Hello,

Our workshop builds test vehicles for several university labs that work on driverless driving. We need a seatless electric research car, about half size, that a lab can fit with its own instruments and drive by computer on closed courses. We will build ten a year ourselves and keep them running.

It travels in our van and goods lift, so it must stay within 1.8 m long, 1.25 m wide and 0.95 m high with its lidar on, and below 250 kg empty. It carries 20 kg of instruments, in a box of 200 x 150 x 100 mm with M6 fixings on a 50 mm grid. The lidar is ours: 103 mm across, 72 mm high, with a central 1/4-20 thread and two 4 mm pin holes 88.9 mm apart. It needs a free level view all round from at least 0.7 m above the road. People will lean on whatever holds it, so allow for 500 N.

We want real tyre behaviour, so it runs on our stock wheels: 175/60 R13 tyres, 540 mm across, with four studs on a 100 mm circle, a 56 mm bore and 35 mm offset.

Our class rules fix 48 V and 3 kW of rated drive power. We want 35 km/h, six hours at a steady 15 km/h, and starting and parking on a 10% ramp, loaded. It must turn round in a lane 6.5 m wide and steer from lock to lock in 0.7 s. The courses are asphalt with puddles, 40 mm bumps and 25 mm dips. Standing clearance should be 120 mm. We don't drive in rain.

A stop button on the car and a radio stop must cut the drive without relying on software. The car must then stand within 15 m from 35 km/h, even if a battery drops out. A dead car must roll by hand. Where steered wheels close on the body, follow ISO 13854.

The designer's answer:

**What the wheels, the lane and the bumps ask**

I take 220 kg empty and 240 kg loaded, so a wheel carries about 590 N. A pothole at three times that is 1.77 kN. In braking at 0.8 g, with the centre of mass about 0.3 m up, each front wheel gains 240 x 9.81 x 0.8 x 0.3 / 1.06 / 2 = 270 N. With a grip of 0.9 it then brakes with about 770 N.

The length limit would allow a wheelbase of 1,260 mm, but then the turn takes about 6.3 m of the 6.5 m lane. I choose 1,060 mm and a track of 960 mm. At 31 degrees on the inner wheel and 26 on the outer, the middle of the rear axle runs on about 1.95 m and the outer front tyre on 2.75 m.

The frame is two side ladders in S355, 300 mm apart, with rails of 25 x 2 mm tube 158 and 400 mm above the road. Bolted aluminium profile would save the welding jig, but the lidar cage leans in by 18 degrees and the suspension pivots need lugs at odd places, so nearly every joint would need its own bracket. The ladders have no diagonals, which leaves openings for cables and hands, so their rails must bend. At 3 g each front corner lifts its ladder with three times its sprung 393 N, or 1.18 kN. In the 485 mm bay each rail sees 590 N x 242 mm = 143 N m, or 186 MPa. S355 yields at 355 MPa, so a single pothole should leave no bend. The rails' push and pull, the batteries' load and the fatigue of the welds at the posts, where this moment peaks, have still to be worked out.

Batteries go into low side pods between the wheels. A cage with rails of 22 x 1.5 mm tube rises to 710 mm and carries the roof and lidar. A 500 N lean square to the middle of its 505 mm front slope gives 500 x 0.505 / 4 = 63 N m, or 136 MPa.

**Keeping four car wheels on the asphalt**

A strut would need its top mount about 200 mm outside the frame rails, where there is no structure. Double wishbones reach the rails directly and put the spring's load on a pair of lugs at the top rail. The dampers move 27 mm in and 16 mm out, which is 50 mm up and 30 mm down at the wheel. Springs of 36 and 43 N/mm give about 10 and 12 N/mm there.

The lower ball joint takes most of the braking: 770 x 400 / 242 = 1.27 kN. The front lower arm is 238 mm long with eyes 165 mm apart, so its pivots see 1.84 kN across the car. One eye of each arm locates it and takes the thrust. The other floats 1 mm each way, because two welded forks never stand at exactly the right distance. The damper's seat plate also ties the lower arm's two tubes together, which shortens the free length of the diagonal.

There is no anti-roll bar. At 0.5 g the sprung mass leans about 160 x 9.81 x 0.5 x 0.3 = 235 N m against 10,100 N m per radian, or 1.3 degrees. I accept that.

**Drive, steering and brakes**

Two hub motors would avoid the transaxle, but each would have to give 123 N m, four times the 30 N m that one geared motor needs, and their mass would hang on the wheels. So one 3 kW motor drives a differential.

The ratio is 53/19 x 59/19 = 8.66. In one stage that would be a 165-tooth wheel. Even at module 2 its radius is 167 mm, which leaves 103 mm to the road and breaks the clearance. Two stages keep the case at a radius of 98 mm. Peak torque at the axle is 245 N m, or 907 N at the road; the ramp asks for 234 N. The rated 70 N m gives 259 N, so long climbs at 10% draw on the motor's overload. The parking brake holds 23 x 8.66 / 0.27 = 740 N.

Turning a standing tyre takes about 0.9 x 590 N x 68 mm = 36 N m. The rack must push about 0.9 kN straight ahead and 1.1 kN at full lock, where the inner wheel's lever shrinks to 53 mm. The actuator's rated 18 N m on a pinion of 12.75 mm radius gives 1.4 kN before friction. It moves the 74 mm from lock to lock in 0.5 s. An electric cylinder at 85 mm/s would need 0.9 s.

For the brakes I use such a cylinder on a tandem master cylinder. Four electric calipers would need four drivers and a balance kept by software. Pistons of 34 and 20 mm fix 74% of the braking in front. A stop needs 550 N of the cylinder's rated 1,200 N.

**Power that a stop can cut**

Two 25.6 V, 60 Ah batteries in series hold 3.07 kWh. At 15 km/h I expect about 360 W with the electronics, or 2.2 kWh in six hours. Traction cables are 25 mm2 and run through a 150 A fuse, an isolator and a contactor. The stop button and the radio relay lie in series with the contactor's coil, so software cannot hold it in. The end of this loop also feeds the inverter's torque-off input, through a transistor with which the controller board can cut that signal but not replace it. Steering and brake are fed ahead of the contactor, and a 1.5 kJ buffer carries them for 5 s at 300 W.

Cables are tied to tubes and floor mounts and pass the firewall and deck in grommets. Brake hoses follow the frame and cross to the wheels along the links.

**Making ten, and getting back in**

At ten a year nothing pays for a casting pattern. Tubes are sawn, notched and some bent; lugs and panels are laser cut. The transaxle case and steering housing are milled from 6061. Gears are hobbed, case-hardened and ground. Wheels, hubs, joints, dampers, half shafts, motor, actuators and electrics are bought, except for the controller board.

The frame is welded and powder coated first. The power panel, built up on the bench, slides in from the front under the nose plate, whose lower edge stands at 290 mm for that. The transaxle comes in from behind, the motor from the left. Then come the steering gear, the four corners link by link, pods, deck and sensors, wiring, payload plate, side panels and wheels. Instruments go in from the side with a side panel off.

**Check against the request**

- Size: met, 1,600 x 1,135 x 828 mm.
- Mass: 220 kg by estimate, to be weighed.
- Payload: met. The plate has the M6 grid, and 144 mm of height under the deck's front tube for the box's 100 mm. At 3 g each of its four tabs carries 147 N x 16 mm, or 31 MPa of S235's 235 MPa.
- Lidar: met. Its window starts at 774 mm and nothing else reaches that height.
- Leaning load: met, 136 MPa in the cage rail and 228 MPa in the 16 mm rail that braces it, against the 355 MPa of S355.
- Stock wheels, 48 V and 3 kW: met.
- Speed: met, 40 km/h at 3,400 rpm.
- Six hours: met by calculation, to be tested.
- Ramp: met for starting and parking.
- Lane: met, about 5.5 m.
- Lock to lock: met, 0.5 s.
- Bumps and dips: when driving straight at a steady speed, dips are met with 30 mm of droop for 25 mm, but bumps are not shown. The payload takes about 7 mm of the front's 50 mm, and the 3 mm left over a 40 mm bump rest on estimated masses. Missed in braking and in fast bends: at 0.8 g of braking the front dives about 27 mm more, at 0.5 g in a bend the outer side sinks about 11 mm, and a 40 mm bump then runs the dampers onto their buffers. So the dampers need 40 mm inward, 27 x (7 + 27 + 40) / 50, and joints that swing further. The same braking lifts the rear about 22 mm and leaves 8 mm of droop for a 25 mm dip, so they also need 25 mm outward, 16 x (22 + 25) / 30, and longer springs. Whether the arms, half shafts and tyres have room for these 74 mm up and 47 mm down at the wheel has to be worked out.
- Clearance: met, 141 mm under the lower ball joints; the loaded frame stands at about 136 mm.
- Puddles: to be tested. Floor and pod walls keep direct spray off, and most units near the road are sealed, but the contactor's coil plug and the switch contacts are not. Nor are the deck's computer plugs, so rain stays excluded. The coil plug and the switch contacts must give way to sealed ones.
- Stop circuit: met by the circuit. The contactor opens the traction feed without software. The inverter's key input stays live behind a 3 A fuse and can charge its link, and at 3 A x 51.2 V = 154 W the car could creep. So the stop loop also opens the inverter's torque-off input, which blocks its power stage without software. That this then cannot turn the motor is to be tested.
- Stopping distance: about 13 m at 0.47 g with 0.3 s of delay, to be tested.
- Rolling a dead car: a latching hand lever frees the parking brake. Whether the brake cylinder backs off without power is to be tested.
- ISO 13854: missed in part. A tyre at full lock stays about 27 mm from its pod, above the 25 mm for fingers but far below the 100 mm for a hand. The key therefore also cuts the steering's supply. The front axle must move 80 mm forward, for the missing 73 mm and the pod's slant; the car then measures 1,680 mm and turns in about 5.8 m. The nose, the steering gear and the cables and hoses there have to be laid out anew for it.
- Ten a year: the processes suit it, but the hours per car have to be set against the workshop's.
- Keeping them running: bushes, ball joints, bearings and brake pads are bought and none is welded in. Service intervals are not fixed yet.

Two more hazards stay open. There are no wheel speed sensors, so the wheels can lock; the piston sizes make the front ones go first up to a grip of about 0.85, but on better asphalt the rear ones can go first. The brake cylinder's driver is set to 800 N at most, or 0.47 x 800 / 550 x 240 / 220 = 0.75 g with the car empty. Pads may bite harder than I assume, so that deceleration is to be measured, and the driver set lower if it comes near 0.85 g. Steering and service braking each hang on one actuator, and if the brake's fails in a stop, only the parking brake on the rear wheels is left. When the steering reports a fault or falls silent, the controller board opens the contactor and cuts the enable signal, so the car brakes as it does at a stop. The brake needs a second cylinder and driver that give the 550 N alone, with both together held to the 800 N; room on the panel has to be found.

The model that follows does not yet have the longer dampers with their springs and joints, the front axle further forward, the second brake cylinder and the sealed plug and contacts. Please build no car before these changes are made.

design.py (build123d, millimetres) builds the pieces and their assembly, and ends with product, the parts list, where each made piece names the folder of its shop programs. Part 1 of 4:

FILE: design.py
"""Autonomous driving research vehicle: a seatless electric car with a tube frame, double wishbones and a roof lidar.

x points to the car's right, y forward and z up, from the road under the middle of the rear axle.
"""
from math import acos, asin, atan2, cos, degrees, hypot, pi, radians, sin, tan

from build123d import *


# Wheels
WHEELBASE, TRACK = 1060, 960
TYRE_R, TYRE_W = 270, 175  # 175/60 R13
GROOVES, GROOVE_W, GROOVE_DEPTH = (-46, -14, 22), 8, 6
SHOULDER_SLOTS = (40, 4, 3)  # count, width, depth
BEAD_R, FLANGE_R, RIM_W = 165, 182, 140  # rim 13 x 5.5J
WHEEL_OFFSET, WHEEL_CENTRE_D, WHEEL_CENTRE_T, NUT_SEAT = 35, 132, 24, 8
STUD_PCD, SPIGOT_D = 100, 56  # hub 4 x 100, studs M12 x 1.5
FRONT_SPOKES, REAR_SPOKES, SPOKE_ANGLE = (8, 17, 9), (5, 36, 20), 30  # count, width and blend; the first one's rise

# Stock
RAIL, POST, BRACE, STAY = (25, 2), (22, 1.5), (19, 1.5), (16, 1.5)  # tube: diameter, wall
ARM_TUBE, DIAGONAL_TUBE = (22, 5), (22, 3)
WALL_T, SHEET_T, BRACKET_T, LUG_T, PANEL_T, PLATE_T = 1.52, 1.9, 3.04, 4.76, 6.35, 9.53
CLEAR = {3: 3.4, 4: 4.5, 5: 5.5, 6: 6.6, 8: 9, 10: 11}
PIVOT_HOLE, UPRIGHT_HOLE, STUD_HOLE = 10.2, 10.5, 10
TAP_DRILL = {3: 2.5, 4: 3.3, 5: 4.2, 6: 5, 8: 6.8, 10: 8.5, 12: 10.2, 14: 12}
BLIND = {6: (17, 21), 8: (18, 23), 12: (22, 28)}  # tapped holes: depth of the thread and of the drill
KEYWAYS = {5: (3, 2.3), 8: (4, 3.3)}  # DIN 6885: depth in the shaft and in the hub
BEARING_FIT, SEAT_FIT = 0.011, 0.01  # m5, K7

# Frame
FRAME_X = 150
BOTTOM_Z, WAIST_Z, TOP_Z = 158, 400, 465
TAIL_Y, HOOP_Y, NOSE_Y = -90, 303, 1165
BOTTOM_RAIL_Y, WAIST_RAIL_Y, TAIL_RAIL_Y, NOSE_RAIL_Y = (-30, 1185), (-120, 1185), (-110, 325), (915, 1185)
POST_Y, STUB_Y = (42, HOOP_Y, 788), (42, HOOP_Y)
BOTTOM_CROSS_Y, WAIST_CROSS_Y = (0, 235, 560, 860), (270, 640, 900)
SENSOR_CROSS_Y, DASH_Y = 115, 1005
STRUT_Y = (858, 955)
LUG_REACH, LUG_R, LUG_ROOT = 35, 15, 9.5
SLEEVE_L, LEAD_IN, MOUNT_SHIM = 32, 0.8, 0.5  # the shim is chosen to fill what welding leaves beside the transaxle
LUG_GAP = SLEEVE_L + 0.1  # each pair of lugs is welded on a spacer of this length
TAB_L, TAB_W, TAB_HOLE = 26, 20, 16
NOSE_PLATE_Z = 290  # its lower edge

# Cage
CAGE_X, CAGE_Z = 72, 710
CAGE_Y = (62, 268, 540, 975)  # rear foot, the two bends, front foot
BEND_R = 45
MID_RAIL_Z, SIDE_STAY_Z, BOW_Z = 610, (492, 576), 745
STAND_FOOT_Z, STAND_TIP, STAND_R = 542, (-28, 676), 32  # tip: y, z
STAND_PLATE = (64, 54)
ROOF_Z, ROOF_Y, ROOF_HALF = 750, (316, 480), 34
SIDE_PANEL_GAP, SIDE_PANEL_LOW, SKIRT_Y = 14, 415, (335, 850)
QUARTER_Y, QUARTER_Z = 290, (482, 686)
FIREWALL_Z = (415, 690)
FIREWALL_SCREW_Z = (515, 655)
GROMMETS, GROMMET_HOLE = ((0, 620), (40, 588)), 30  # x, z

# Pods
POD = ((FRAME_X, 815), (465, 705), (465, 410), (405, 330), (FRAME_X, 330))  # the steered tyre stays 25 mm off, ISO 13854's gap for fingers
POD_POST_Y = (663, 433)
POD_TABS = ((0, 90), (1, 68), (1, 238), (3, 190))  # side of the pod and way along it
FLOOR_DRAINS = ((230, 764), (458, 637), (458, 467), (215, 338))
DRAIN_D, POST_HOLE = 8, POST[0] + 8
WALL_OFFSET, WALL_START, WALL_R = 8, 24, 40
EDGE_BREAK = 0.3  # on cut edges that a hand meets
WALL_OFFSETS = (LUG_T - WALL_OFFSET, *[WALL_OFFSET] * 3)  # the front side stands back from the steered tyre
FLOOR_Z = BOTTOM_Z + RAIL[0] / 2
FLOOR_TOP = FLOOR_Z + SHEET_T
WALL_TOP = WAIST_Z - POST[0] / 2 - 0.5
WALL_X = POD[1][0] + WALL_OFFSET + WALL_T
KEY_AT, STOP_AT, GAUGE_AT, CHARGE_AT = (618, 340), (530, 342), (462, 335), (466, 254)  # left pod wall: y, z
ISOLATOR_AT, FUSE_AT = (626, 320), (486, 290)  # right pod wall
SWITCH_HOLE = 22.3  # IEC 60947-5-1 panel hole

# Suspension. In the pairs that "front" picks from, the rear's size stands first
KINGPIN_X, KINGPIN_LEAN, CASTER = 380, 10, 4  # from the upper ball, the steering axis meets the road 29 mm inside the tyre's middle
BUMP, DROOP = 50, 30
PIVOT_X = FRAME_X + LUG_REACH
ARM_L = KINGPIN_X - PIVOT_X
LOWER_ARM_L = (ARM_L, ARM_L + round((WAIST_Z - BOTTOM_Z) * tan(radians(KINGPIN_LEAN))))
ARM_SPREAD, ARM_END, ARM_FORK = 165, 32, 50  # between the eyes; from the ball to the leg's end and to the fork
DIAGONAL_ANGLE, DIAGONAL_AIM, DIAGONAL_KNEE = 25, 6, 60  # it meets its eye nearly square, so that the weld goes all round
EYE_D, EYE_BORE, EYE_W, SLEEVE_D = 30, 22, 28, 16
THRUST_FLANGE = (SLEEVE_L - EYE_W) / 2 - 0.25  # the bushes in a wishbone's leg locate it and take the thrust of braking
FLOAT_FLANGE = 1  # those in its diagonal float 1 mm each way, which takes up what welding leaves between the two forks
BALL_D, STUD_SEAT, SHANK_L, LINK_THREAD = 22, 25, 58, (14, 32)  # ball joint
CUP_D, CUP_BORE, CUP_H, CUP_CLIP = 46, 35, 24, (33, 41, 1.5)  # takes the lower ball joint; DIN 471 35 x 1.5
LOWER_BALL_D, LOWER_SEAT, TAPER_D, TAPER = 27, 32, 15, 0.1  # its stud: from the ball to the seat, whose cone is 1:10
STUD_SHANK, LOWER_STUD_L, BALL_SWING = 8, 27, 20  # a stud's plain length in its seat; the lower one's whole length
TOE_SLEEVE_L, TOE_FLATS = ARM_L - 2 * ARM_END, (19, 20)  # turnbuckle: a twelfth of a turn is 0.2 degrees of toe
DAMPER_Y, DAMPER_IN, SEAT_LUG_H = 60, 100, 22  # its foot on the rear lower arm
TOP_LUG_REACH, TOP_LUG_DROOP = 44, (0, 12)
DAMPER_FOOT_Z = ARM_TUBE[0] / 2 + LUG_T + SEAT_LUG_H
DAMPER_L = hypot(KINGPIN_X - DAMPER_IN - FRAME_X - TOP_LUG_REACH, TOP_Z - BOTTOM_Z - DAMPER_FOOT_Z)
DAMPER_D, DAMPER_BODY_L, DAMPER_BUMP, DAMPER_DROOP = 36, 175, 27, 16
SPRING_D, SPRING_WIRE, SPRING_L, SPRING_FREE, SPRING_TOP = 54, 8, 165, 182, 85  # still pressed at full droop
FRONT_COILS, REAR_COILS = 12, 10  # 36 and 43 N/mm, which carry 320 and 380 N a wheel, and 490 and 580 N more at full bump

# Uprights, hubs and brakes, measured outward from the upper ball joint and upward from the axle
UPRIGHT_FACE = (48, 72)
UPRIGHT_LOW, UPRIGHT_HIGH = BOTTOM_Z + LOWER_SEAT - TYRE_R, WAIST_Z - STUD_SEAT - TYRE_R
UPRIGHT_HALF, UPRIGHT_NECK = 46, 28
STEER_ARM = (40, 84)  # outward and forward; from the steering axis nearly in line with the middle of the rear axle
HUB_BOLTS, HUB_PILOT, HAT_T = 66, 62, 5
HUB_L = tuple(TRACK / 2 + WHEEL_OFFSET - HAT_T - KINGPIN_X - face for face in UPRIGHT_FACE)
DISC_D, DISC_T, DISC_AT = 210, 8, 34
CALIPER_BOLTS, CALIPER_PORT = (72, 40), 104
CALIPER_PISTON = (20, 34)  # 74% of the braking is in front, so the front wheels lock first
SPLINE = (6, 21, 25, 5)  # ISO 14 6 x 21 x 25
INNER_JOINT_X, OUTER_JOINT_X, BELL_R = 115, 390, 34
SIDE_GEAR_X, SIDE_GEAR_HUB = 12.2, (32, 35)  # its inner face; the diameter and the end of its hub
STUB_BORE, STUB_PLAY = 26, 0.05  # the half shaft's ground journal runs in the differential's neck
SNAP_RING_D, SNAP_WIRE = 20.8, 1.6  # round wire: the side gear's chamfers close it, going in and under a pry bar
SNAP_RING_X = SIDE_GEAR_X - 0.2

DIFF_Y = -30
FIRST_MODULE, MOTOR_TEETH, WHEEL_TEETH = 2, 19, 53
FINAL_MODULE, LAY_TEETH, RING_TEETH = 2.5, 19, 59
BACKLASH, GEAR_W, FIRST_X, FINAL_X = 0.12, 24, -34, 8
LAY_AT = FINAL_MODULE * (LAY_TEETH + RING_TEETH) / 2
MOTOR_AT = LAY_AT + FIRST_MODULE * (MOTOR_TEETH + WHEEL_TEETH) / 2
CASE_R, CASE_ROOM, CASE_W, CASE_BOSS = 98, 40, 46, 62
CASE_BOLT_R = 89
CASE_MOUNTS = ((0, CASE_BOLT_R), (0, -CASE_BOLT_R))
CASE_SCREWS = (*((CASE_BOLT_R * cos(radians(a)), CASE_BOLT_R * sin(radians(a))) for a in (125, 162, -162, -125)), (108, 70), (108, -70))
CASE_DOWELS = ((-CASE_BOLT_R, 0), (MOTOR_AT + 37, 0))
DOWEL_D, DOWEL_DEPTH, DOWEL_DRILL = 6, 10, (5.8, 12)  # ISO 2338 m6, pressed into the left case; the drill and its depth
DOWEL_SLIP, DOWEL_SLOT = 6.02, 7  # the right case slips on: a hole locates it, and a slot of this length clocks it
CASE_STAY, CASE_PLUGS = (MOTOR_AT + 36, -22), ((28, 62), (28, -62))  # third mount; breather and drain
MOTOR_PCD, MOTOR_SPIGOT, MOTOR_D, MOTOR_L, MOTOR_SHAFT = 140, 50, 168, 115, 16
PARKING_BRAKE = (130, 48)  # 23 N m: 740 N at the road, three times the pull of a 10% slope
RELEASE_AT, RELEASE_ANGLE, RELEASE_L, RELEASE_SWING = 33, 45, 180, 10  # its hand lever stands in the open between wishbone and pod
MOTOR_BOLTS = tuple((MOTOR_PCD / 2 * cos(radians(a)), MOTOR_PCD / 2 * sin(radians(a))) for a in (60, 120, 240, 300))
MOTOR_STUDS = tuple((100, 20, -14 - 26 * k) for k in range(3))
DIFF_D, RING_PCD, RING_SCREWS, LAY_SEAT, SEAL = 76, 98, 6, 25, (28, 40, 7)
RING_BOLTS = [(RING_PCD / 2 * cos(2 * pi * k / RING_SCREWS), RING_PCD / 2 * sin(2 * pi * k / RING_SCREWS)) for k in range(RING_SCREWS)]
LAY_KEY = (LAY_SEAT, FIRST_X + GEAR_W / 2, 20, 8)  # shaft, place, length, width
BEARINGS = {6001: (12, 28, 8), 6202: (15, 35, 11), 6204: (20, 47, 14), 6007: (35, 62, 14)}  # ISO 15
JOURNALS = {number: sizes[0] + BEARING_FIT for number, sizes in BEARINGS.items()}
SEATS = {number: sizes[1] - SEAT_FIT for number, sizes in BEARINGS.items()}
LAY_END = CASE_ROOM + BEARINGS[6204][2]
END_SHIM, END_FLOAT = 0.5, 0.2  # in the right case; each shim is chosen from 0.3 to 0.7 to leave this float
SEAT_FLOOR = (LAY_END + END_FLOAT + END_SHIM, LAY_END)  # in the right and in the left case
SHAFT_L = hypot(OUTER_JOINT_X - INNER_JOINT_X, DIFF_Y)

# Steering
LOCK = (31, 26)  # of the inner and the outer wheel
STEER_MODULE, STEER_TEETH, RACK_GAPS, STEER_BACKLASH = 1.5, 17, 21, 0.04  # the yoke takes the backlash up
RACK_D, RACK_PLAY, RACK_PITCH_LINE, RACK_TRAVEL, RACK_STOP, RACK_FLAT = 20, 0.04, 7, 37, 38, 110
HOUSING_L, HOUSING_W, HOUSING_H, PAD, PAD_H, RACK_DEPTH = 260, 36, 58, 76, 70, 40
RACK_BUSH, BUSH_FIT = (24, 18, 28, 2), 0.05  # ISO 2795: seat, depth, flange, its thickness; s7 in H7
GAITER_SPIGOT, GAITER_SEAT = (34, 20), (12, 28, 38)  # on the housing: diameter, length; on the rack end: diameter, from, to
GAITER_CUFF, GAITER_WALL, GAITER_FOLDS = 13, 1.5, (8, 19, 26.5)  # count, root and crest
HOUSING_END = HOUSING_L / 2 + GAITER_SPIGOT[1]
RACK_L = 2 * (HOUSING_END + RACK_BUSH[3] + RACK_STOP)
YOKE_BORE, YOKE, YOKE_BOSS = 18.5, (18.4, 8.5, 22), (38, 37)  # diameter, from, to; its boss: width, top; from the rack's axis
YOKE_THREAD, YOKE_SCREW_L = (20, 1.5, 18), 30  # the adjuster: thread, pitch, depth
DISC_SPRING = (8.2, 16, 0.6, 0.71)  # DIN 2093 B 16, set from 1.05 to this height: 410 N, and 0.1 of lift left to the yoke
PINION_AT = RACK_PITCH_LINE + STEER_MODULE * STEER_TEETH / 2
PINION_Z, PINION_END, PINION_W = (18, 57), 92, 20  # its two bearings
PINION_KEY = (14, 80.5, 20, 5)  # shaft, place, length, width
ANVIL_WAY = 23  # through it a tube backs the 6001's inner ring while the pinion is pressed in; the nose plate closes it, on sealant
PINION_BORES = ((SEATS[6202], PINION_Z[1]), (31, PINION_Z[0] + 8), (SEATS[6001], PINION_Z[0]), (ANVIL_WAY, 0))  # diameter, floor
HOUSING_BOLTS, ACTUATOR_BOLTS = (-105, -60, 60, 105), 62
PAD_SCREWS = [(i * ACTUATOR_BOLTS / 2, j * ACTUATOR_BOLTS / 2 - PINION_AT) for i in (-1, 1) for j in (i, -i)]
INNER_BALL, TIE_START = 20, 66
STEER_BALL_Z = UPRIGHT_HIGH - PLATE_T - STUD_SEAT
RACK_Y = NOSE_Y - LUG_T / 2 - RACK_DEPTH
RACK_Z = TYRE_R + STEER_BALL_Z
TIE_L = hypot(KINGPIN_X + STEER_ARM[0] - RACK_L / 2 - INNER_BALL,
              WHEELBASE + STEER_ARM[1] - (WAIST_Z - TYRE_R) * tan(radians(CASTER)) - RACK_Y)
TIE_SLEEVE_L = round(TIE_L - TIE_START - ARM_END)
GAITER_L = RACK_L / 2 + INNER_BALL + GAITER_SEAT[2] - HOUSING_END + GAITER_CUFF

# Power panel and what stands on it: x, y, width, length, height
PANEL_HALF, PANEL_Y = 125, (335, 1145)
PANEL_Z = FLOOR_TOP + PANEL_T
PANEL_SCREWS = tuple((x, y) for x in (-112, 112) for y in (350, 710, 1130))
ON_PANEL = {"Inverter": (-15, 440, 150, 170, 60), "Contactor": (75, 640, 56, 56, 62), "Fuse box": (-50, 660, 100, 80, 60),
            "Buffer": (-58, 572, 100, 76, 54), "Converter": (65, 770, 74, 74, 32), "Brake actuator": (65, 915, 56, 130, 60)}
FOOT_T, FOOT_W = 4, 16
BRAKE_AXIS, BRAKE_STROKE, BRAKE_BRACKET_Y, MASTER_BOLTS, BRACKET_FOOT = 32, 25, 1030, 56, 26
BOARD_AT, BOARD, BOARD_T, BOARD_HOLES, STANDOFF_H = (-55, 930), (100, 80), 1.6, (92, 40), 8
BOARD_PLUGS = {"J1": (36, -1, 2), "J2": (16, -1, 4), "J3": (0, 1, 2), "J4": (-34, -1, 2), "J5": (-11, -1, 5)}  # x, edge, columns
GASKET_T, GASKET_SQUEEZED = 2, 1.6
COVER_W, COVER_L, COVER_H, COVER_WALL = 102, 148, 34, 3  # width inside, length outside
COVER_EARS = tuple((x, y) for x in (-63, 63) for y in (-45, 45))
FOAM_T, FOAM_FREE, CABLE_Z = 10, 18, 13.3  # two strips close round the cables at each end of the cover, squeezed 26%
BUNDLES = {"J1": 4.5, "J2": 7.5, "J3": 4.5, "J4": 4.5, "J5": 10}
BATTERY, BATTERY_AT, BATTERY_STUDS = (172, 330, 200), (291, 536), ((-55, -125), (-55, 125))  # 30 mm for fingers under the pod rail
CLAMP_BAR, CLAMP_BAR_L, CLAMP_RODS, CLAMP_ROD_L, PAD_T = (25, 12), 224, 200, 235, 3

# Deck and sensors
DECK_Z, DECK_HALF, DECK_RIM = 563, 97, 17
DECK_TOP = DECK_Z + BRACKET_T
DECK_TAB_X, DECK_GROMMETS = 76, ((-66, 428), (66, 505))
ON_DECK = {"Computer": (0, 695, 140, 204, 88), "Router": (-52, 525, 66, 110, 40),
           "Lidar box": (38, 385, 70, 64, 28), "Receiver": (-45, 375, 56, 44, 22)}
AERIALS = ((-45, 562, 146), (-45, 492, 62))  # x, y, length
LIDAR_Y, LIDAR_D, LIDAR_H, LIDAR_BAND, LIDAR_PINS = 352, 103, 72, (18, 54), 88.9  # 1/4-20 UNC and two pins
MOUNT_SCREWS = (40, 44)
CAMERA, CAMERA_Y, CAMERA_ARM_Y = (90, 25, 25), 620, (440, 466)
INERTIAL, INERTIAL_AT = (58, 50, 32), (-25, 52)
LAMP, LAMP_SCREWS = (226, 22, 30), 150
PAYLOAD = 20  # kg of instruments
PAYLOAD_PLATE, PAYLOAD_Y, PAYLOAD_GRID = (268, 190), 790, (50, 5, 4)  # under the deck; M6 holes: pitch, columns, rows
PAYLOAD_TAB_X, PAYLOAD_TAB_Y, STRAP_SLOT, STRAP_SLOTS = 75, 715, (32, 6), (236, 70)
TIE_MOUNT_H = 5

UP = (Align.CENTER, Align.CENTER, Align.MIN)
X, Y, Z = Vector(1, 0, 0), Vector(0, 1, 0), Vector(0, 0, 1)
CUT = Mode.SUBTRACT


# ---------------------------------------------------------------- Features that many pieces share

def axial(origin, z_dir, x_dir=None):
    """The place of a piece by its own z axis."""
    return Location(Plane(origin, x_dir=x_dir, z_dir=z_dir))


def flat(origin, x_dir, y_dir):
    """The place of a piece by its own x axis and the side on which its y axis lies."""
    return Location(Plane(origin, x_dir=x_dir, z_dir=Vector(x_dir).cross(Vector(y_dir))))


def spot(place, x=0, y=0, z=0):
    return (place * Pos(x, y, z)).position


def heading(place, way):
    return spot(place, *way) - spot(place)


def drum(d, z0, z1, mode=Mode.ADD):
    with Locations((0, 0, z0)):
        Cylinder(d / 2, z1 - z0, align=UP, mode=mode)


def outline(*corners):
    """A closed sketch through corners (x, y) or (x, y, radius)."""
    with BuildSketch() as sketch:
        with BuildLine():
            Polyline(*[c[:2] for c in corners], close=True)
        make_face()
        for x, y, *radius in corners:
            if radius:
                fillet(sketch.vertices().sort_by_distance((x, y, 0))[0], radius[0])
    return sketch.sketch


def spin(*profile, mode=Mode.ADD):
    """Revolves corners (r, z) or (r, z, radius) about z."""
    revolve(Plane.XZ * outline(*profile), Axis.Z, mode=mode)


def raise_up(sketch, z0, z1, mode=Mode.ADD):
    extrude(Pos(0, 0, z0) * sketch, z1 - z0, dir=Z, mode=mode)


def rounded(width, length, radius, at=(0, 0)):
    with BuildSketch() as sketch:
        with Locations(at):
            RectangleRounded(width, length, radius)
    return sketch.sketch


def hexagon(flats):
    with BuildSketch() as sketch:
        RegularPolygon(flats / 2, 6, major_radius=False)
    return sketch.sketch


def spline_section(play=0):
    count, minor, major, width = SPLINE
    with BuildSketch() as sketch:
        with PolarLocations(major / 4, count):
            Rectangle(major * 0.6, width - play)
        Circle((major - play) / 2, mode=Mode.INTERSECT)
        Circle((minor - play) / 2)
    return sketch.sketch


def holes(d, *points):
    with Locations(*points):
        Cylinder(d / 2, 400, mode=CUT)


def blind_thread(size):
    """A tapped hole that runs along +z from each current location."""
    drum(size, 0, BLIND[size][0], CUT)
    drum(TAP_DRILL[size], 0, BLIND[size][1], CUT)


def involute_teeth(module, teeth, backlash=BACKLASH):
    """The section of a spur gear of 20 degrees, with a tooth on +x."""
    # the hob leaves a fillet of 0.38 modules at each root
    pitch = module * teeth / 2
    base, root, tip = pitch * cos(radians(20)), pitch - 1.25 * module, pitch + module
    unroll = lambda r: tan(acos(base / r)) - acos(base / r)
    half = lambda r: (pi * module / 2 - backlash) / (2 * pitch) + unroll(pitch) - unroll(max(r, base))
    polar = lambda r, a: (r * cos(a), r * sin(a))
    flank = (max(base, root), pitch, tip)
    edges = []
    for k in range(teeth):
        a, step = 2 * pi * k / teeth, 2 * pi / teeth
        for s in (-1, 1):
            edges.append(Edge.make_three_point_arc(*[polar(r, a + s * half(r)) for r in flank]))
            if root < base:
                edges.append(Edge.make_line(polar(root, a + s * half(root)), polar(base, a + s * half(base))))
        edges.append(Edge.make_three_point_arc(polar(tip, a - half(tip)), polar(tip, a), polar(tip, a + half(tip))))
        edges.append(Edge.make_three_point_arc(polar(root, a + half(root)), polar(root, a + step / 2), polar(root, a + step - half(root))))
    return Face(Wire.combine(edges)[0])


def member(a, b, size, *meets):
    """A tube from node a to node b, and the tubes (node, direction, size) that its ends are notched to."""
    a, b = Vector(a), Vector(b)
    place = flat(a, b - a, meets[0][1] if meets else Z if abs((b - a).Z) < 1 else X)
    return described(place, [a, b], size, 0, meets)


def bent(points, size, radius, *meets):
    """The same for a tube that is bent in one plane through points."""
    points = [Vector(p) for p in points]
    return described(flat(points[0], points[1] - points[0], points[2] - points[1]), points, size, radius, meets)


def described(place, points, size, radius, meets):
    back = place.inverse()
    return {"place": place, "path": [spot(back, *p) for p in points], "size": size, "radius": radius,
            "notches": [(spot(back, *node), heading(back, Vector(way).normalized()), other[0]) for node, way, other in meets]}


def tube(plan):
    d, wall = plan["size"]
    with BuildPart() as part:
        with BuildSketch(Plane.YZ):
            Circle(d / 2)
            Circle(d / 2 - wall, mode=CUT)
        if plan["radius"]:
            with BuildLine():
                FilletPolyline(*[(p.X, p.Y) for p in plan["path"]], radius=plan["radius"])
            sweep()
        else:
            extrude(amount=plan["path"][1].X)
        for node, way, notch in plan["notches"]:
            with Locations(axial(node, way) * Rot(0, 0, 45)):
                Cylinder(notch / 2, 4 * notch, mode=CUT)
    return part.solids().sort_by(SortBy.VOLUME)[-1]


def unfolded(profile, t, radius):
    """For a sheet whose underside follows profile: the blank's length, its bends (start, allowance, angle, radius, k),
    and the place in the blank from which each leg is measured."""
    k = 0.38 if radius <= t else 0.43 if radius <= 3 * t else 0.5
    legs = [Vector(b) - Vector(a) for a, b in zip(profile, profile[1:])]
    starts, bends = [0], []
    for leg, following in zip(legs, legs[1:]):
        angle = atan2(leg.cross(following).Z, leg.dot(following))
        setback = (radius + t * (angle > 0)) * tan(abs(angle) / 2)
        begin, allowance = starts[-1] + leg.length - setback, abs(angle) * (radius + k * t)
        bends.append((begin, allowance, degrees(angle), radius, k))
        starts.append(begin + allowance - setback)
    return starts[-1] + legs[-1].length, bends, starts


def folded(blank, t, bends):
    """Folds a blank along lines parallel to y; its first leg stays flat."""
    strip = lambda x0, x1: Pos((x0 + x1) / 2, 0) * Face.make_rect(x1 - x0, 4000)
    edges = [-2000, *[x for begin, allowance, *_ in bends for x in (begin, begin + allowance)], 2000]
    zones = [(blank & strip(x0, x1)).faces()[0] for x0, x1 in zip(edges, edges[1:])]
    place = Location()
    with BuildPart() as part:
        extrude(zones[0], t, dir=Z)
        for (begin, allowance, angle, radius, _), zone, leg in zip(bends, zones[1::2], zones[2::2]):
            box, centre = zone.bounding_box(), Vector(begin, 0, radius + t if angle > 0 else -radius)
            section = Face.make_rect(box.size.Y, t, Plane((begin, box.center().Y, t / 2), x_dir=Y, z_dir=X))
            revolve(place * section, Axis(spot(place, *centre), -Y if angle > 0 else Y), abs(angle))
            place = place * Pos(centre) * Rot(0, -angle, 0) * Pos(-centre - X * allowance)
            extrude(place * leg, t, dir=heading(place, Z))
    return part.part


# ---------------------------------------------------------------- The frame's tubes (right side)

LEAN = Vector(CAGE_X - FRAME_X, 0, CAGE_Z - TOP_Z).normalized()


def cage(y, z):
    """A point in the leaning side of the cage."""
    return Vector(FRAME_X + (z - TOP_Z) * LEAN.X / LEAN.Z, y, z)


def sided(vector, side):
    x, y, z = vector
    return Vector(side * x, y, z)


CAGE = [cage(y, z) for y, z in zip(CAGE_Y, (TOP_Z, CAGE_Z, CAGE_Z, TOP_Z))]
REAR_SLOPE, FRONT_SLOPE = CAGE[1] - CAGE[0], CAGE[2] - CAGE[3]


def on_rear_slope(z):
    return CAGE[0] + REAR_SLOPE * ((z - TOP_Z) / REAR_SLOPE.Z)


def on_front_slope(z):
    return CAGE[3] + FRONT_SLOPE * ((z - TOP_Z) / FRONT_SLOPE.Z)


def rail(span, z):
    return member((FRAME_X, span[0], z), (FRAME_X, span[1], z), RAIL)


def between_rails(a, b, size, corner=False):
    return member(a, b, size, (a, Y, RAIL), (b, Y, RAIL), *([(a, X, POST), (b, X, POST)] if corner else []))


def across(node, way, other):
    return member(node, sided(node, -1), STAY, (node, way, other), (sided(node, -1), sided(way, -1), other))


def arch(node, tip, way, radius):
    return bent([node, tip, sided(node, -1)], STAY, radius, (node, way, POST), (sided(node, -1), sided(way, -1), POST))


def lower_leg(length):
    return member((-length, 0, 0), (0, 0, 0), ARM_TUBE, ((-length, 0, 0), Y, (EYE_D,)), ((0, 0, 0), Z, (CUP_D,)))


def diagonal(length):
    root, crotch = Vector(-length, ARM_SPREAD + DIAGONAL_AIM), (-ARM_FORK, 0, 0)
    return bent([root, root + X.rotate(Axis.Z, -DIAGONAL_ANGLE) * DIAGONAL_KNEE, crotch], DIAGONAL_TUBE, BEND_R, (root, Y, (EYE_D,)), (crotch, X, ARM_TUBE))


DECK_CROSS_Z = DECK_Z - LUG_T / 2
DECK_Y = (HOOP_Y, on_front_slope(DECK_CROSS_Z).Y)
DECK_SCREWS = [(x, y + way * (STAY[0] / 2 + TAB_HOLE)) for y, way in zip(DECK_Y, (1, -1)) for x in (-DECK_TAB_X, DECK_TAB_X)]
POD_NODES = [Vector(x, y, WAIST_Z) for x, y in POD]
POD_POST_TOP = Vector(POD[1][0], 0, WAIST_Z)
MID_RAIL_ENDS = cage(HOOP_Y, MID_RAIL_Z), on_front_slope(MID_RAIL_Z)
SIDE_STAY_ENDS = cage(HOOP_Y, SIDE_STAY_Z[0]), on_rear_slope(SIDE_STAY_Z[1])
LEG_ENDS = cage(HOOP_Y, TOP_Z), cage(HOOP_Y, CAGE_Z)
TUBES = {
    "Bottom rail": rail(BOTTOM_RAIL_Y, BOTTOM_Z),
    "Waist rail": rail(WAIST_RAIL_Y, WAIST_Z),
    "Tail rail": rail(TAIL_RAIL_Y, TOP_Z),
    "Nose rail": rail(NOSE_RAIL_Y, TOP_Z),
    "Cross tube": between_rails((-FRAME_X, 0, 0), (FRAME_X, 0, 0), POST),
    "Post": between_rails((FRAME_X, 0, BOTTOM_Z), (FRAME_X, 0, WAIST_Z), POST),
    "Short post": between_rails((FRAME_X, 0, WAIST_Z), (FRAME_X, 0, TOP_Z), BRACE),
    "Corner post": between_rails((FRAME_X, 0, BOTTOM_Z), (FRAME_X, 0, WAIST_Z), BRACE, corner=True),
    "Short corner post": between_rails((FRAME_X, 0, WAIST_Z), (FRAME_X, 0, TOP_Z), BRACE, corner=True),
    "Nose strut": between_rails((FRAME_X, STRUT_Y[0], WAIST_Z), (FRAME_X, STRUT_Y[1], TOP_Z), STAY),
    "Pod rail": bent(POD_NODES, POST, BEND_R, (POD_NODES[0], Y, RAIL), (POD_NODES[-1], Y, RAIL)),
    "Pod post": member((POD_POST_TOP.X, 0, FLOOR_TOP), POD_POST_TOP, STAY, (POD_POST_TOP, Y, POST)),
    "Cage rail": bent(CAGE, POST, BEND_R, (CAGE[0], Y, RAIL), (CAGE[3], Y, RAIL)),
    "Cage leg": member(*LEG_ENDS, BRACE, (LEG_ENDS[0], Y, RAIL), (LEG_ENDS[1], Y, POST)),
    "Mid rail": member(*MID_RAIL_ENDS, STAY, (MID_RAIL_ENDS[0], LEAN, BRACE), (MID_RAIL_ENDS[1], FRONT_SLOPE, POST)),
    "Side stay": member(*SIDE_STAY_ENDS, STAY, (SIDE_STAY_ENDS[0], LEAN, BRACE), (SIDE_STAY_ENDS[1], REAR_SLOPE, POST)),
    "Rear deck tube": across(cage(HOOP_Y, DECK_CROSS_Z), LEAN, BRACE),
    "Front deck tube": across(on_front_slope(DECK_CROSS_Z), FRONT_SLOPE, POST),
    "Roof bow": arch(LEG_ENDS[1], (0, HOOP_Y, BOW_Z), Y, STAND_R),
    "Antenna stand": arch(on_rear_slope(STAND_FOOT_Z), (0, *STAND_TIP), REAR_SLOPE, STAND_R),
    # the wishbone's tubes lie about its ball joint
    "Wishbone leg": member((-ARM_L, 0, 0), (-ARM_END, 0, 0), ARM_TUBE, ((-ARM_L, 0, 0), Y, (EYE_D,))),
    "Wishbone diagonal": diagonal(ARM_L),
    "Rear lower leg": lower_leg(LOWER_ARM_L[0]),
    "Front lower leg": lower_leg(LOWER_ARM_L[1]),
    "Front lower diagonal": diagonal(LOWER_ARM_L[1]),
}


def stand_top():
    """The highest point of the antenna stand's bend."""
    foot, tip = on_rear_slope(STAND_FOOT_Z), Vector(0, *STAND_TIP)
    rise = tip - sided(foot, 0)
    return tip - rise.normalized() * STAND_R * ((tip - foot).length / foot.X - 1) + Z * STAY[0] / 2


def make_bottom_rail():
    return tube(TUBES["Bottom rail"])


def make_waist_rail():
    return tube(TUBES["Waist rail"])


def make_tail_rail():
    return tube(TUBES["Tail rail"])


def make_nose_rail():
    return tube(TUBES["Nose rail"])


def make_cross_tube():
    return tube(TUBES["Cross tube"])


def make_post():
    return tube(TUBES["Post"])


def make_short_post():
    return tube(TUBES["Short post"])


def make_corner_post():
    return tube(TUBES["Corner post"])


def make_short_corner_post():
    return tube(TUBES["Short corner post"])


def make_nose_strut():
    return tube(TUBES["Nose strut"])


def make_pod_rail():
    return tube(TUBES["Pod rail"])


def make_pod_post():
    return tube(TUBES["Pod post"])


def make_cage_rail():
    return tube(TUBES["Cage rail"])


def make_cage_leg():
    return tube(TUBES["Cage leg"])


def make_mid_rail():
    return tube(TUBES["Mid rail"])


def make_side_stay():
    return tube(TUBES["Side stay"])


def make_rear_deck_tube():
    return tube(TUBES["Rear deck tube"])


def make_front_deck_tube():
    return tube(TUBES["Front deck tube"])


def make_roof_bow():
    return tube(TUBES["Roof bow"])


def make_antenna_stand():
    return tube(TUBES["Antenna stand"])


def make_wishbone_diagonal():
    return tube(TUBES["Wishbone diagonal"])


def make_rear_lower_leg():
    return tube(TUBES["Rear lower leg"])


def make_front_lower_leg():
    return tube(TUBES["Front lower leg"])


def make_front_lower_diagonal():
    return tube(TUBES["Front lower diagonal"])


# ---------------------------------------------------------------- Lugs, plates and panels

def tube_lug(tube_d, reach, hole, half, root):
    """A lug that saddles a tube at the origin."""
    with BuildPart() as lug:
        with BuildSketch():
            add(outline((root, -half), (reach, -half), (reach, half), (root, half)))
            with Locations((reach, 0)):
                Circle(half)
                Circle(hole / 2, mode=CUT)
            Circle(tube_d / 2, mode=CUT)
        extrude(amount=LUG_T / 2, both=True)
    return lug.part


def fork_lug(blank):
    """Gives a lug its lead-in, along the sides and the nose of the face that looks into the fork."""
    with BuildPart() as lug:
        add(blank)
        rim = lug.faces().sort_by(Axis.Z)[-1].outer_wire()
        chamfer(rim.edges().sort_by(Axis.X)[-3:], LEAD_IN)
    return lug.part


def make_pivot_lug():
    return fork_lug(tube_lug(RAIL[0], LUG_REACH, PIVOT_HOLE, LUG_R, LUG_ROOT))


def make_damper_top_lug():
    return fork_lug(tube_lug(RAIL[0], TOP_LUG_REACH, PIVOT_HOLE, LUG_R, LUG_ROOT))


# The transaxle's three mounts: the cross tube (y, z) and the bolt (y, z)
DRIVE_MOUNTS = {"Lower drive lug": ((BOTTOM_CROSS_Y[0], BOTTOM_Z), (DIFF_Y, TYRE_R - CASE_BOLT_R)),
                "Upper drive lug": ((TAIL_Y, WAIST_Z), (DIFF_Y, TYRE_R + CASE_BOLT_R)),
                "Front drive lug": ((BOTTOM_CROSS_Y[1], BOTTOM_Z), (DIFF_Y + CASE_STAY[0], TYRE_R + CASE_STAY[1]))}


def drive_lug(name):
    root, eye = DRIVE_MOUNTS[name]
    return tube_lug(POST[0], (Vector(eye) - Vector(root)).length, CLEAR[8], 13, 6)


def make_lower_drive_lug():
    return drive_lug("Lower drive lug")


def make_upper_drive_lug():
    return drive_lug("Upper drive lug")


def make_front_drive_lug():
    return drive_lug("Front drive lug")


def make_panel_tab():
    with BuildPart() as tab:
        raise_up(outline((0, -TAB_W / 2), (TAB_L, -TAB_W / 2, 6), (TAB_L, TAB_W / 2, 6), (0, TAB_W / 2)), -LUG_T / 2, LUG_T / 2)
        holes(5, (TAB_HOLE, 0))
    return tab.part


def make_battery_stop():
    with BuildPart() as stop:
        raise_up(outline((0, -30), (20, -30, 4), (20, 30, 4), (0, 30)), -LUG_T / 2, LUG_T / 2)
    return stop.part


def pod_line(inset, start):
    """The corners of a pod's wall, or of a line inset from it; both ends stop at start from the side ladder."""
    ways = [(Vector(b) - Vector(a)).normalized() for a, b in zip(POD, POD[1:])]
    offsets = [offset - inset for offset in WALL_OFFSETS]
    corners = [Vector(p) + (v * a - u * b) / u.cross(v).Z for p, u, v, a, b in zip(POD[1:], ways, ways[1:], offsets, offsets[1:])]
    first, last = [p + w * ((FRAME_X + start - p.X) / w.X) for p, w in ((corners[0], ways[0]), (corners[-1], ways[-1]))]
    return [(p.X, p.Y) for p in (first, *corners, last)]


def floor_blank():
    edge = pod_line(0.5, 3)
    right = [(edge[0][0], PANEL_Y[1], 3), (*edge[0], 10), *[(*p, WALL_R) for p in edge[1:-1]]]
    with BuildPart() as floor:
        raise_up(outline(*right, *[(-x, y, r) for x, y, r in right[::-1]]), 0, SHEET_T)
        holes(POST_HOLE, (FRAME_X, POST_Y[2]), (-FRAME_X, POST_Y[2]))
        holes(CLEAR[6], *PANEL_SCREWS)
        holes(DRAIN_D, *[(s * x, y) for s in (-1, 1) for x, y in (*FLOOR_DRAINS, *[(POD[1][0], y) for y in POD_POST_Y])])
        holes(8.7, *[(s * BATTERY_AT[0] + k * CLAMP_RODS / 2, BATTERY_AT[1]) for s in (-1, 1) for k in (-1, 1)])  # M6 clinch nuts
    return floor.part


def make_floor():
    """Its rim and its open holes are broken on both faces."""
    with BuildPart() as floor:
        add(floor_blank())
        faces = floor.faces().filter_by(Axis.Z)
        rims = [edge for face in faces for edge in face.outer_wire().edges()]
        mouths = [wire.edge() for face in faces for wire in face.inner_wires() if round(2 * wire.edge().radius, 2) in (DRAIN_D, POST_HOLE)]
        chamfer(rims + mouths, EDGE_BREAK)
    return floor.part


def make_nose_plate():
    half, top = FRAME_X - BRACE[0] / 2, WAIST_Z - POST[0] / 2
    with BuildPart() as plate:
        raise_up(outline((-half, NOSE_PLATE_Z), (half, NOSE_PLATE_Z), (half, top - 10), (half - 10, top), (10 - half, top), (-half, top - 10)),
                 -LUG_T / 2, LUG_T / 2)
        holes(CLEAR[8], *[(x, RACK_Z) for x in HOUSING_BOLTS])
    return plate.part


def make_nose_panel():
    with BuildPart() as panel:
        raise_up(rounded(2 * FRAME_X - BRACE[0], TOP_Z - WAIST_Z - POST[0], 10), -SHEET_T / 2, SHEET_T / 2)
    return panel.part


def make_antenna_plate():
    with BuildPart() as plate:
        raise_up(rounded(*STAND_PLATE, 5), 0, BRACKET_T)
    return plate.part


WALL_LINE = pod_line(0, WALL_START)
WALL_TAB_DROP = (POST[0] ** 2 / 4 - (WALL_OFFSET - LUG_T) ** 2) ** 0.5
WALL_SCREW_Z = (FLOOR_TOP + TAB_HOLE, WAIST_Z - WALL_TAB_DROP - TAB_HOLE)


def pod_tab(side_number, along):
    """A point of the wall's inside, seen from above, and the way along that side."""
    way = (Vector(POD[side_number + 1]) - Vector(POD[side_number])).normalized()
    return Vector(POD[side_number]) + way * along + Z.cross(way) * WALL_OFFSETS[side_number], way


def pod_wall_blank(side):
    """The blank's y is the height over the road, downward on the right wall."""
    length, bends, starts = unfolded(WALL_LINE, WALL_T, WALL_R)
    outer = lambda y, z: (starts[1] + WALL_LINE[1][1] - y, -side * z)
    with BuildSketch() as blank:
        add(rounded(length, WALL_TOP - FLOOR_Z, 3, (length / 2, -side * (WALL_TOP + FLOOR_Z) / 2)))
        with Locations(*[(starts[n] + (pod_tab(n, along)[0] - Vector(WALL_LINE[n])).length, -side * z) for n, along in POD_TABS for z in WALL_SCREW_Z]):
            Circle(CLEAR[5] / 2 + 0.25, mode=CUT)
        with Locations(*[outer(*at) for at in ((KEY_AT, STOP_AT, GAUGE_AT, CHARGE_AT) if side < 0 else (ISOLATOR_AT,))]):
            Circle(SWITCH_HOLE / 2, mode=CUT)
        if side > 0:
            with Locations(*[outer(FUSE_AT[0] + dy, FUSE_AT[1]) for dy in (-12, 12)]):
                Circle(CLEAR[5] / 2, mode=CUT)
    return blank.sketch, WALL_T, bends


def pod_wall(side):
    """Its rim is broken all round, on both faces."""
    with BuildPart() as wall:
        add(folded(*pod_wall_blank(side)))
        levels = wall.edges().group_by(Axis.Y)
        chamfer([edge for edge in levels[0] + levels[-1] if edge.length > 2 * WALL_T], EDGE_BREAK)
    return wall.part


def make_left_pod_wall():
    return pod_wall(-1)


def make_right_pod_wall():
    return pod_wall(1)


def slant(z):
    """The way up the cage's side from the top rails to height z."""
    return (z - TOP_Z) / LEAN.Z


SIDE_PANEL_TOP = slant(MID_RAIL_Z) - STAY[0] / 2 - 2
# Tabs of a side panel: the tube, y, the way up the side to the tab's root, and whether the tab points up or down
SIDE_TABS = (("Mid rail", 380, slant(MID_RAIL_Z) - STAY[0] / 2, -1), ("Mid rail", 670, slant(MID_RAIL_Z) - STAY[0] / 2, -1))
SKIRT_TAB_Y = (380, 790)


def side_panel_blank(side):
    """The blank's x runs down from the top edge; its y is the car's, turned round on the left panel."""
    top = cage(0, TOP_Z) + LEAN * SIDE_PANEL_TOP
    length, bends, starts = unfolded([(top.X, top.Z), (FRAME_X, TOP_Z), (FRAME_X, SIDE_PANEL_LOW)], SHEET_T, 3)
    setback = SIDE_PANEL_GAP * FRONT_SLOPE.length / slant(CAGE_Z)
    front = lambda x: on_front_slope(TOP_Z + (SIDE_PANEL_TOP - x) * LEAN.Z).Y - setback
    rear, sill = HOOP_Y + SIDE_PANEL_GAP, SIDE_PANEL_TOP - RAIL[0] / 2 - 3
    corners = [(0, rear, 3), (sill, rear, 3), (sill, SKIRT_Y[0], 3), (length, SKIRT_Y[0], 3), (length, SKIRT_Y[1], 3),
               (SIDE_PANEL_TOP + 12, NOSE_RAIL_Y[0] - 8, 3), (sill - 8, NOSE_RAIL_Y[0] - 8, 3), (0, front(0), 10)]
    with BuildSketch() as blank:
        add(outline(*[(x, side * y, r) for x, y, r in corners]))
        with Locations(*[(SIDE_PANEL_TOP - root - way * TAB_HOLE, side * y) for _, y, root, way in SIDE_TABS],
                       *[(starts[1] + TOP_Z - WAIST_Z - RAIL[0] / 2 - TAB_HOLE, side * y) for y in SKIRT_TAB_Y]):
            Circle(CLEAR[5] / 2 + 0.25, mode=CUT)
    return blank.sketch, SHEET_T, bends


def make_left_side_panel():
    return folded(*side_panel_blank(-1))


def make_right_side_panel():
    return folded(*side_panel_blank(1))


INWARD = LEAN.cross(Y)
FIREWALL_TAB_ROOT = (BRACE[0] ** 2 / 4 - (WALL_OFFSET - LUG_T) ** 2) ** 0.5


def make_quarter_panel():
    setback = (POST[0] ** 2 - STAY[0] ** 2) ** 0.5 / 2 * REAR_SLOPE.length / slant(CAGE_Z)
    with BuildPart() as panel:
        raise_up(outline(*[(QUARTER_Y, slant(z), 3) for z in QUARTER_Z], *[(on_rear_slope(z).Y + setback, slant(z), 3) for z in QUARTER_Z[::-1]]),
                 -SHEET_T / 2, SHEET_T / 2)
    return panel.part


def make_firewall():
    edge = lambda z: cage(0, z).X - BRACE[0] / 2 - 3
    sill, inner = TOP_Z + RAIL[0], FRAME_X - RAIL[0] / 2 - 9
    right = [(inner, FIREWALL_Z[0], 4), (inner, sill + 5, 4), (edge(FIREWALL_Z[1]), FIREWALL_Z[1], 6)]
    screws = [cage(0, z) + INWARD * (FIREWALL_TAB_ROOT + TAB_HOLE) for z in FIREWALL_SCREW_Z]
    with BuildPart() as wall:
        raise_up(outline(*right, *[(-x, z, r) for x, z, r in right[::-1]]), 0, SHEET_T)
        holes(CLEAR[5] + 0.5, *[(s * p.X, p.Z) for p in screws for s in (-1, 1)])
        holes(GROMMET_HOLE, *GROMMETS)
    return wall.part


ROOF_CORNER = Vector(ROOF_HALF, 0, ROOF_Z - BRACKET_T)
ROOF_RISE = (ROOF_CORNER - cage(0, CAGE_Z)).normalized()
ROOF_FOOT = cage(0, CAGE_Z) + ROOF_RISE * POST[0] / 2


def roof_blank():
    profile = [(-ROOF_FOOT.X, ROOF_FOOT.Z), (-ROOF_HALF, ROOF_CORNER.Z), (ROOF_HALF, ROOF_CORNER.Z), (ROOF_FOOT.X, ROOF_FOOT.Z)]
    length, bends, _ = unfolded(profile, BRACKET_T, 4)
    with BuildSketch() as blank:
        add(rounded(length, ROOF_Y[1] - ROOF_Y[0], 3, (length / 2, sum(ROOF_Y) / 2)))
        with Locations((length / 2, LIDAR_Y)):
            Circle(7, mode=CUT)
            with GridLocations(*MOUNT_SCREWS, 2, 2):
                Circle(CLEAR[5] / 2, mode=CUT)
        with Locations(*[(length / 2, y) for y in CAMERA_ARM_Y]):
            Circle(CLEAR[5] / 2, mode=CUT)
    return blank.sketch, BRACKET_T, bends


def make_roof():
    return folded(*roof_blank())


def make_lidar_mount():
    with BuildPart() as mount:
        drum(LIDAR_D + 3, 0, PANEL_T)
        holes(6.8, (0, 0))
        holes(4, (0, LIDAR_PINS / 2), (0, -LIDAR_PINS / 2))
        with GridLocations(*MOUNT_SCREWS, 2, 2):
            holes(5, (0, 0))
    return mount.part


def make_camera_arm():
    with BuildPart() as arm:
        raise_up(rounded(36, CAMERA_Y - CAMERA_ARM_Y[0] + 24, 6, (0, (CAMERA_Y + CAMERA_ARM_Y[0]) / 2)), 0, PANEL_T)
        holes(5, *[(0, y) for y in CAMERA_ARM_Y])
        holes(6.8, (0, CAMERA_Y))
    return arm.part


def deck_screws(name):
    """The tapped holes under a unit on the deck, about its middle."""
    _, _, width, length, _ = ON_DECK[name]
    return [(i * (width / 2 - 12), j * (length / 2 - 14)) for i in (-1, 1) for j in (-1, 1) if length > 150 or i == j]


def foot_screws(name):
    """The holes in the feet of a unit on the power panel, about its middle."""
    _, _, width, length, _ = ON_PANEL[name]
    return [(i * (width + FOOT_W) / 2, y) for i in (-1, 1) for y in ((20 - length / 2, length / 2 - 20) if length > 100 else (0,))]


def deck_blank():
    profile = [(-DECK_HALF, DECK_RIM), (-DECK_HALF, 0), (DECK_HALF, 0), (DECK_HALF, DECK_RIM)]
    length, bends, _ = unfolded(profile, BRACKET_T, 4)
    unit_screws = [(unit[0] + x, unit[1] + y) for name, unit in ON_DECK.items() for x, y in deck_screws(name)]
    with BuildSketch() as blank:
        add(rounded(length, DECK_Y[1] - DECK_Y[0] - STAY[0] - 4, 4, (length / 2, sum(DECK_Y) / 2)))
        for size, points in ((CLEAR[5] + 0.5, DECK_SCREWS), (GROMMET_HOLE, DECK_GROMMETS), (CLEAR[4], unit_screws)):
            with Locations(*[(length / 2 + x, y) for x, y in points]):
                Circle(size / 2, mode=CUT)
    return blank.sketch, BRACKET_T, bends


def make_deck():
    return folded(*deck_blank())


# The payload plate's tabs on the right waist rail and on the cross tube ahead: root and way
PAYLOAD_TABS = ((Vector(FRAME_X - RAIL[0] / 2, PAYLOAD_TAB_Y), -X), (Vector(PAYLOAD_TAB_X, WAIST_CROSS_Y[-1] - POST[0] / 2), -Y))
PAYLOAD_SCREWS = [sided(root + way * TAB_HOLE, s) for root, way in PAYLOAD_TABS for s in (-1, 1)]
PAYLOAD_Z = WAIST_Z + LUG_T / 2 + PANEL_T


def make_payload_plate():
    pitch, columns, rows = PAYLOAD_GRID
    with BuildPart() as plate:
        with BuildSketch():
            with Locations((0, PAYLOAD_Y)):
                RectangleRounded(*PAYLOAD_PLATE, 8)
                with GridLocations(pitch, pitch, columns, rows):
                    Circle(3, mode=CUT)
                with GridLocations(*STRAP_SLOTS, 2, 2):
                    SlotOverall(*STRAP_SLOT, rotation=90, mode=CUT)  # for 25 mm webbing
        extrude(amount=PANEL_T)
        holes(CLEAR[5] + 0.3, *PAYLOAD_SCREWS)
    return plate.part


BRAKE_X = ON_PANEL["Brake actuator"][0]
BRACKET_SCREWS = [(BRAKE_X + x, BRAKE_BRACKET_Y - BRACKET_FOOT) for x in (-31, -15, 15, 31)]


def make_power_panel():
    with BuildPart() as panel:
        raise_up(rounded(2 * PANEL_HALF, PANEL_Y[1] - PANEL_Y[0], 8, (0, sum(PANEL_Y) / 2)), 0, PANEL_T)
        holes(6, *PANEL_SCREWS)
        holes(5, *BRACKET_SCREWS, *[(unit[0] + x, unit[1] + y) for name, unit in ON_PANEL.items() for x, y in foot_screws(name)])
        with Locations(BOARD_AT):
            holes(5, *COVER_EARS)
            with GridLocations(*BOARD_HOLES, 2, 2):
                holes(3, (0, 0))
    return panel.part

def brake_bracket_blank():
    foot = BRACKET_FOOT + 12
    length, bends, starts = unfolded([(0, 0), (foot, 0), (foot, BRAKE_AXIS + 22)], LUG_T, 6)
    with BuildSketch() as blank:
        add(rounded(length, 80, 5, (length / 2, 0)))
        with Locations(*[(foot - BRACKET_FOOT, x - BRAKE_X) for x, _ in BRACKET_SCREWS]):
            Circle(CLEAR[5] / 2, mode=CUT)
        with Locations((starts[1] + BRAKE_AXIS, 0)):
            Circle(7, mode=CUT)
            with GridLocations(0, MASTER_BOLTS, 1, 2):
                Circle(CLEAR[8] / 2, mode=CUT)
    return blank.sketch, LUG_T, bends


def make_brake_bracket():
    return folded(*brake_bracket_blank())


def make_battery_bar():
    with BuildPart() as bar:
        Box(CLAMP_BAR_L, *CLAMP_BAR)
        holes(CLEAR[6], (CLAMP_RODS / 2, 0), (-CLAMP_RODS / 2, 0))
    return bar.part


def make_battery_pad():
    with BuildPart() as pad:
        raise_up(rounded(BATTERY[0] - 20, CLAMP_BAR[0], 3), 0, PAD_T)
    return pad.part


# ---------------------------------------------------------------- Suspension

def make_wishbone_leg():
    with BuildPart() as leg:
        add(tube(TUBES["Wishbone leg"]))
        with Locations(axial((ARM_L - ARM_END, 0, 0), -X)):
            drum(LINK_THREAD[0], 0, LINK_THREAD[1], CUT)  # M14 for the ball joint
    return leg.part


def make_wishbone_eye():
    with BuildPart() as eye:
        Cylinder(EYE_D / 2, EYE_W)
        Cylinder(EYE_BORE / 2, EYE_W, mode=CUT)
        chamfer(eye.edges().filter_by(GeomType.CIRCLE), 0.5)
    return eye.part


def make_ball_joint_cup():
    with BuildPart() as cup:
        Cylinder(CUP_D / 2, CUP_H)
        Cylinder(CUP_BORE / 2, CUP_H, mode=CUT)
        chamfer(cup.edges().filter_by(GeomType.CIRCLE), 0.5)
    return cup.part


def make_damper_seat():
    inner, outer, far = -28, 22, DAMPER_Y + LUG_GAP / 2 + LUG_T + 6
    with BuildPart() as seat:
        raise_up(outline((inner, -3, 4), (outer, -3, 4), (outer, far, 4), (inner, far, 4)), -LUG_T / 2, LUG_T / 2)
    return seat.part


def make_damper_lug():
    with BuildPart() as lug:
        with BuildSketch():
            Rectangle(SEAT_LUG_H, 2 * LUG_R, align=(Align.MIN, Align.CENTER))
            with Locations((SEAT_LUG_H, 0)):
                Circle(LUG_R)
                Circle(PIVOT_HOLE / 2, mode=CUT)
        extrude(amount=LUG_T / 2, both=True)
    return fork_lug(lug.part)


def make_upright_plate():
    (ear_x, ear_y), half, neck = CALIPER_BOLTS, UPRIGHT_HALF, UPRIGHT_NECK
    with BuildPart() as plate:
        raise_up(outline((-neck, UPRIGHT_LOW - 6, 4), (neck, UPRIGHT_LOW - 6, 4), (ear_x + 14, -ear_y - 10, 12), (ear_x + 14, ear_y + 10, 12),
                         (neck + 8, ear_y + 24, 10), (neck, UPRIGHT_HIGH + 6, 4), (-neck, UPRIGHT_HIGH + 6, 4), (-half, half, 12), (-half, -half, 12)),
                 -PLATE_T / 2, PLATE_T / 2)
        holes(HUB_PILOT + 0.4, (0, 0))
        with GridLocations(HUB_BOLTS, HUB_BOLTS, 2, 2):
            holes(UPRIGHT_HOLE, (0, 0))
        holes(UPRIGHT_HOLE, (ear_x, ear_y), (ear_x, -ear_y))
    return plate.part


def kingpin(z, front):
    """The point at height z of the line through a right upright's two ball joints."""
    lean = (LOWER_ARM_L[front] - ARM_L) / (WAIST_Z - BOTTOM_Z)
    return Vector(KINGPIN_X + (WAIST_Z - z) * lean, front * (WHEELBASE + (TYRE_R - z) * tan(radians(CASTER))), z)


def upright_back(z, front):
    """From the kingpin at height z to the back of the upright's plate."""
    return KINGPIN_X + UPRIGHT_FACE[front] - PLATE_T - kingpin(z, front).X


def upright_foot(front, half=20):
    """Carries the lower ball stud; its cone opens toward +z."""
    back = upright_back(BOTTOM_Z, front)
    with BuildPart() as foot:
        raise_up(outline((back, -half), (back, half), (-half, half, 16), (-half, -half, 16)), -PLATE_T / 2, PLATE_T / 2)
        Cone((TAPER_D - TAPER * PLATE_T) / 2, TAPER_D / 2, PLATE_T, mode=CUT)
    return foot.part


def upright_arm(front, arm, half=22, eye=15):
    """Carries the upper ball stud, and at the end of an arm a second one."""
    back, middle = upright_back(WAIST_Z, front), WHEELBASE * front - kingpin(WAIST_Z, front).Y
    with BuildPart() as lug:
        raise_up(outline((back, middle - half), (back, middle + half), (back - 6, middle + half + 6), (back - 6, middle + half + 14, 6),
                         (arm[0] + eye, arm[1] - 4, 14), (arm[0] + eye, arm[1] + eye, 13), (arm[0] - eye + arm[0] / 6, arm[1] + eye, 12),
                         (-eye - 2, 4, 14), (-eye - 2, -eye, 13)), -PLATE_T / 2, PLATE_T / 2)
        holes(STUD_HOLE, (0, 0), arm)  # reamed for the studs' fitted shanks
    return lug.part


def make_upright_foot():
    return upright_foot(False)


def make_front_upright_foot():
    return upright_foot(True)


def make_steering_arm():
    return upright_arm(True, STEER_ARM)


def make_toe_arm():
    return upright_arm(False, (0, -TAIL_Y))


def link_sleeve(length):
    drum(ARM_TUBE[0], 0, length)
    holes(ARM_TUBE[0] - 2 * ARM_TUBE[1], (0, 0))
    drum(LINK_THREAD[0], 0, LINK_THREAD[1], CUT)
    drum(LINK_THREAD[0], length - LINK_THREAD[1], length, CUT)


def make_tie_rod():
    with BuildPart() as rod:
        link_sleeve(TIE_SLEEVE_L)
    return rod.part


def make_toe_link_sleeve():
    """A turnbuckle: the thread at z = 0 is left-handed."""
    flats, length = TOE_FLATS
    with BuildPart() as sleeve:
        link_sleeve(TOE_SLEEVE_L)
        with Locations(*[(s * (flats + 5) / 2, 0, TOE_SLEEVE_L / 2) for s in (-1, 1)]):
            Box(5, ARM_TUBE[0], length, mode=CUT)
    return sleeve.part


def make_toe_link_eye():
    with BuildPart() as eye:
        Cylinder(EYE_D / 2, EYE_W)
        with Locations(axial((0, 0, 0), X)):
            drum(17, 12, ARM_END - 11)
            drum(LINK_THREAD[0], 12, SHANK_L)
        holes(EYE_BORE, (0, 0))
    return eye.part


def make_coil_spring():
    """The room that the coil takes at ride height."""
    with BuildPart() as spring:
        drum(SPRING_D, 0, SPRING_L)
        holes(SPRING_D - 2 * SPRING_WIRE, (0, 0))
    return spring.part


def flanged_bush(flange):
    with BuildPart() as bush:
        drum(EYE_BORE + 0.08, 0.5 - EYE_W / 2, 0)
        chamfer(bush.edges().sort_by(Axis.Z)[0], 0.8)
        drum(EYE_D - 1, 0, flange)
        holes(SLEEVE_D + 0.1, (0, 0))
    return bush.part


def make_pivot_bush():
    return flanged_bush(THRUST_FLANGE)


def make_floating_bush():
    return flanged_bush(FLOAT_FLANGE)


def make_pivot_sleeve():
    with BuildPart() as sleeve:
        Cylinder(SLEEVE_D / 2, SLEEVE_L)
        chamfer(sleeve.edges().filter_by(GeomType.CIRCLE), LEAD_IN)
        holes(PIVOT_HOLE, (0, 0))
    return sleeve.part


def make_ball_joint_housing():
    with BuildPart() as housing:
        spin((0, -15), (16, -15, 5), (16, 5), (14, 6), (16, 11, 3), (13, 16), (0, 16))  # with its dust boot
        with Locations(axial((0, 0, 0), -X)):
            drum(17, 12, ARM_END - 11)
            drum(14, 12, SHANK_L)
        Sphere(BALL_D / 2 + 0.04, mode=CUT)
        spin((0, 5), (7.8, 5), (11.8, 16), (0, 16), mode=CUT)
    return housing.part


def make_ball_stud():
    with BuildPart() as stud:
        Sphere(BALL_D / 2)
        drum(11, 0, STUD_SEAT)
        raise_up(hexagon(16), STUD_SEAT - 5, STUD_SEAT)
        drum(STUD_HOLE - 0.02, STUD_SEAT, STUD_SEAT + STUD_SHANK)
        spin((0, STUD_SEAT + STUD_SHANK), (5, STUD_SEAT + STUD_SHANK), (5, STUD_SEAT + 22), (4, STUD_SEAT + 23), (0, STUD_SEAT + 23))
    return stud.part
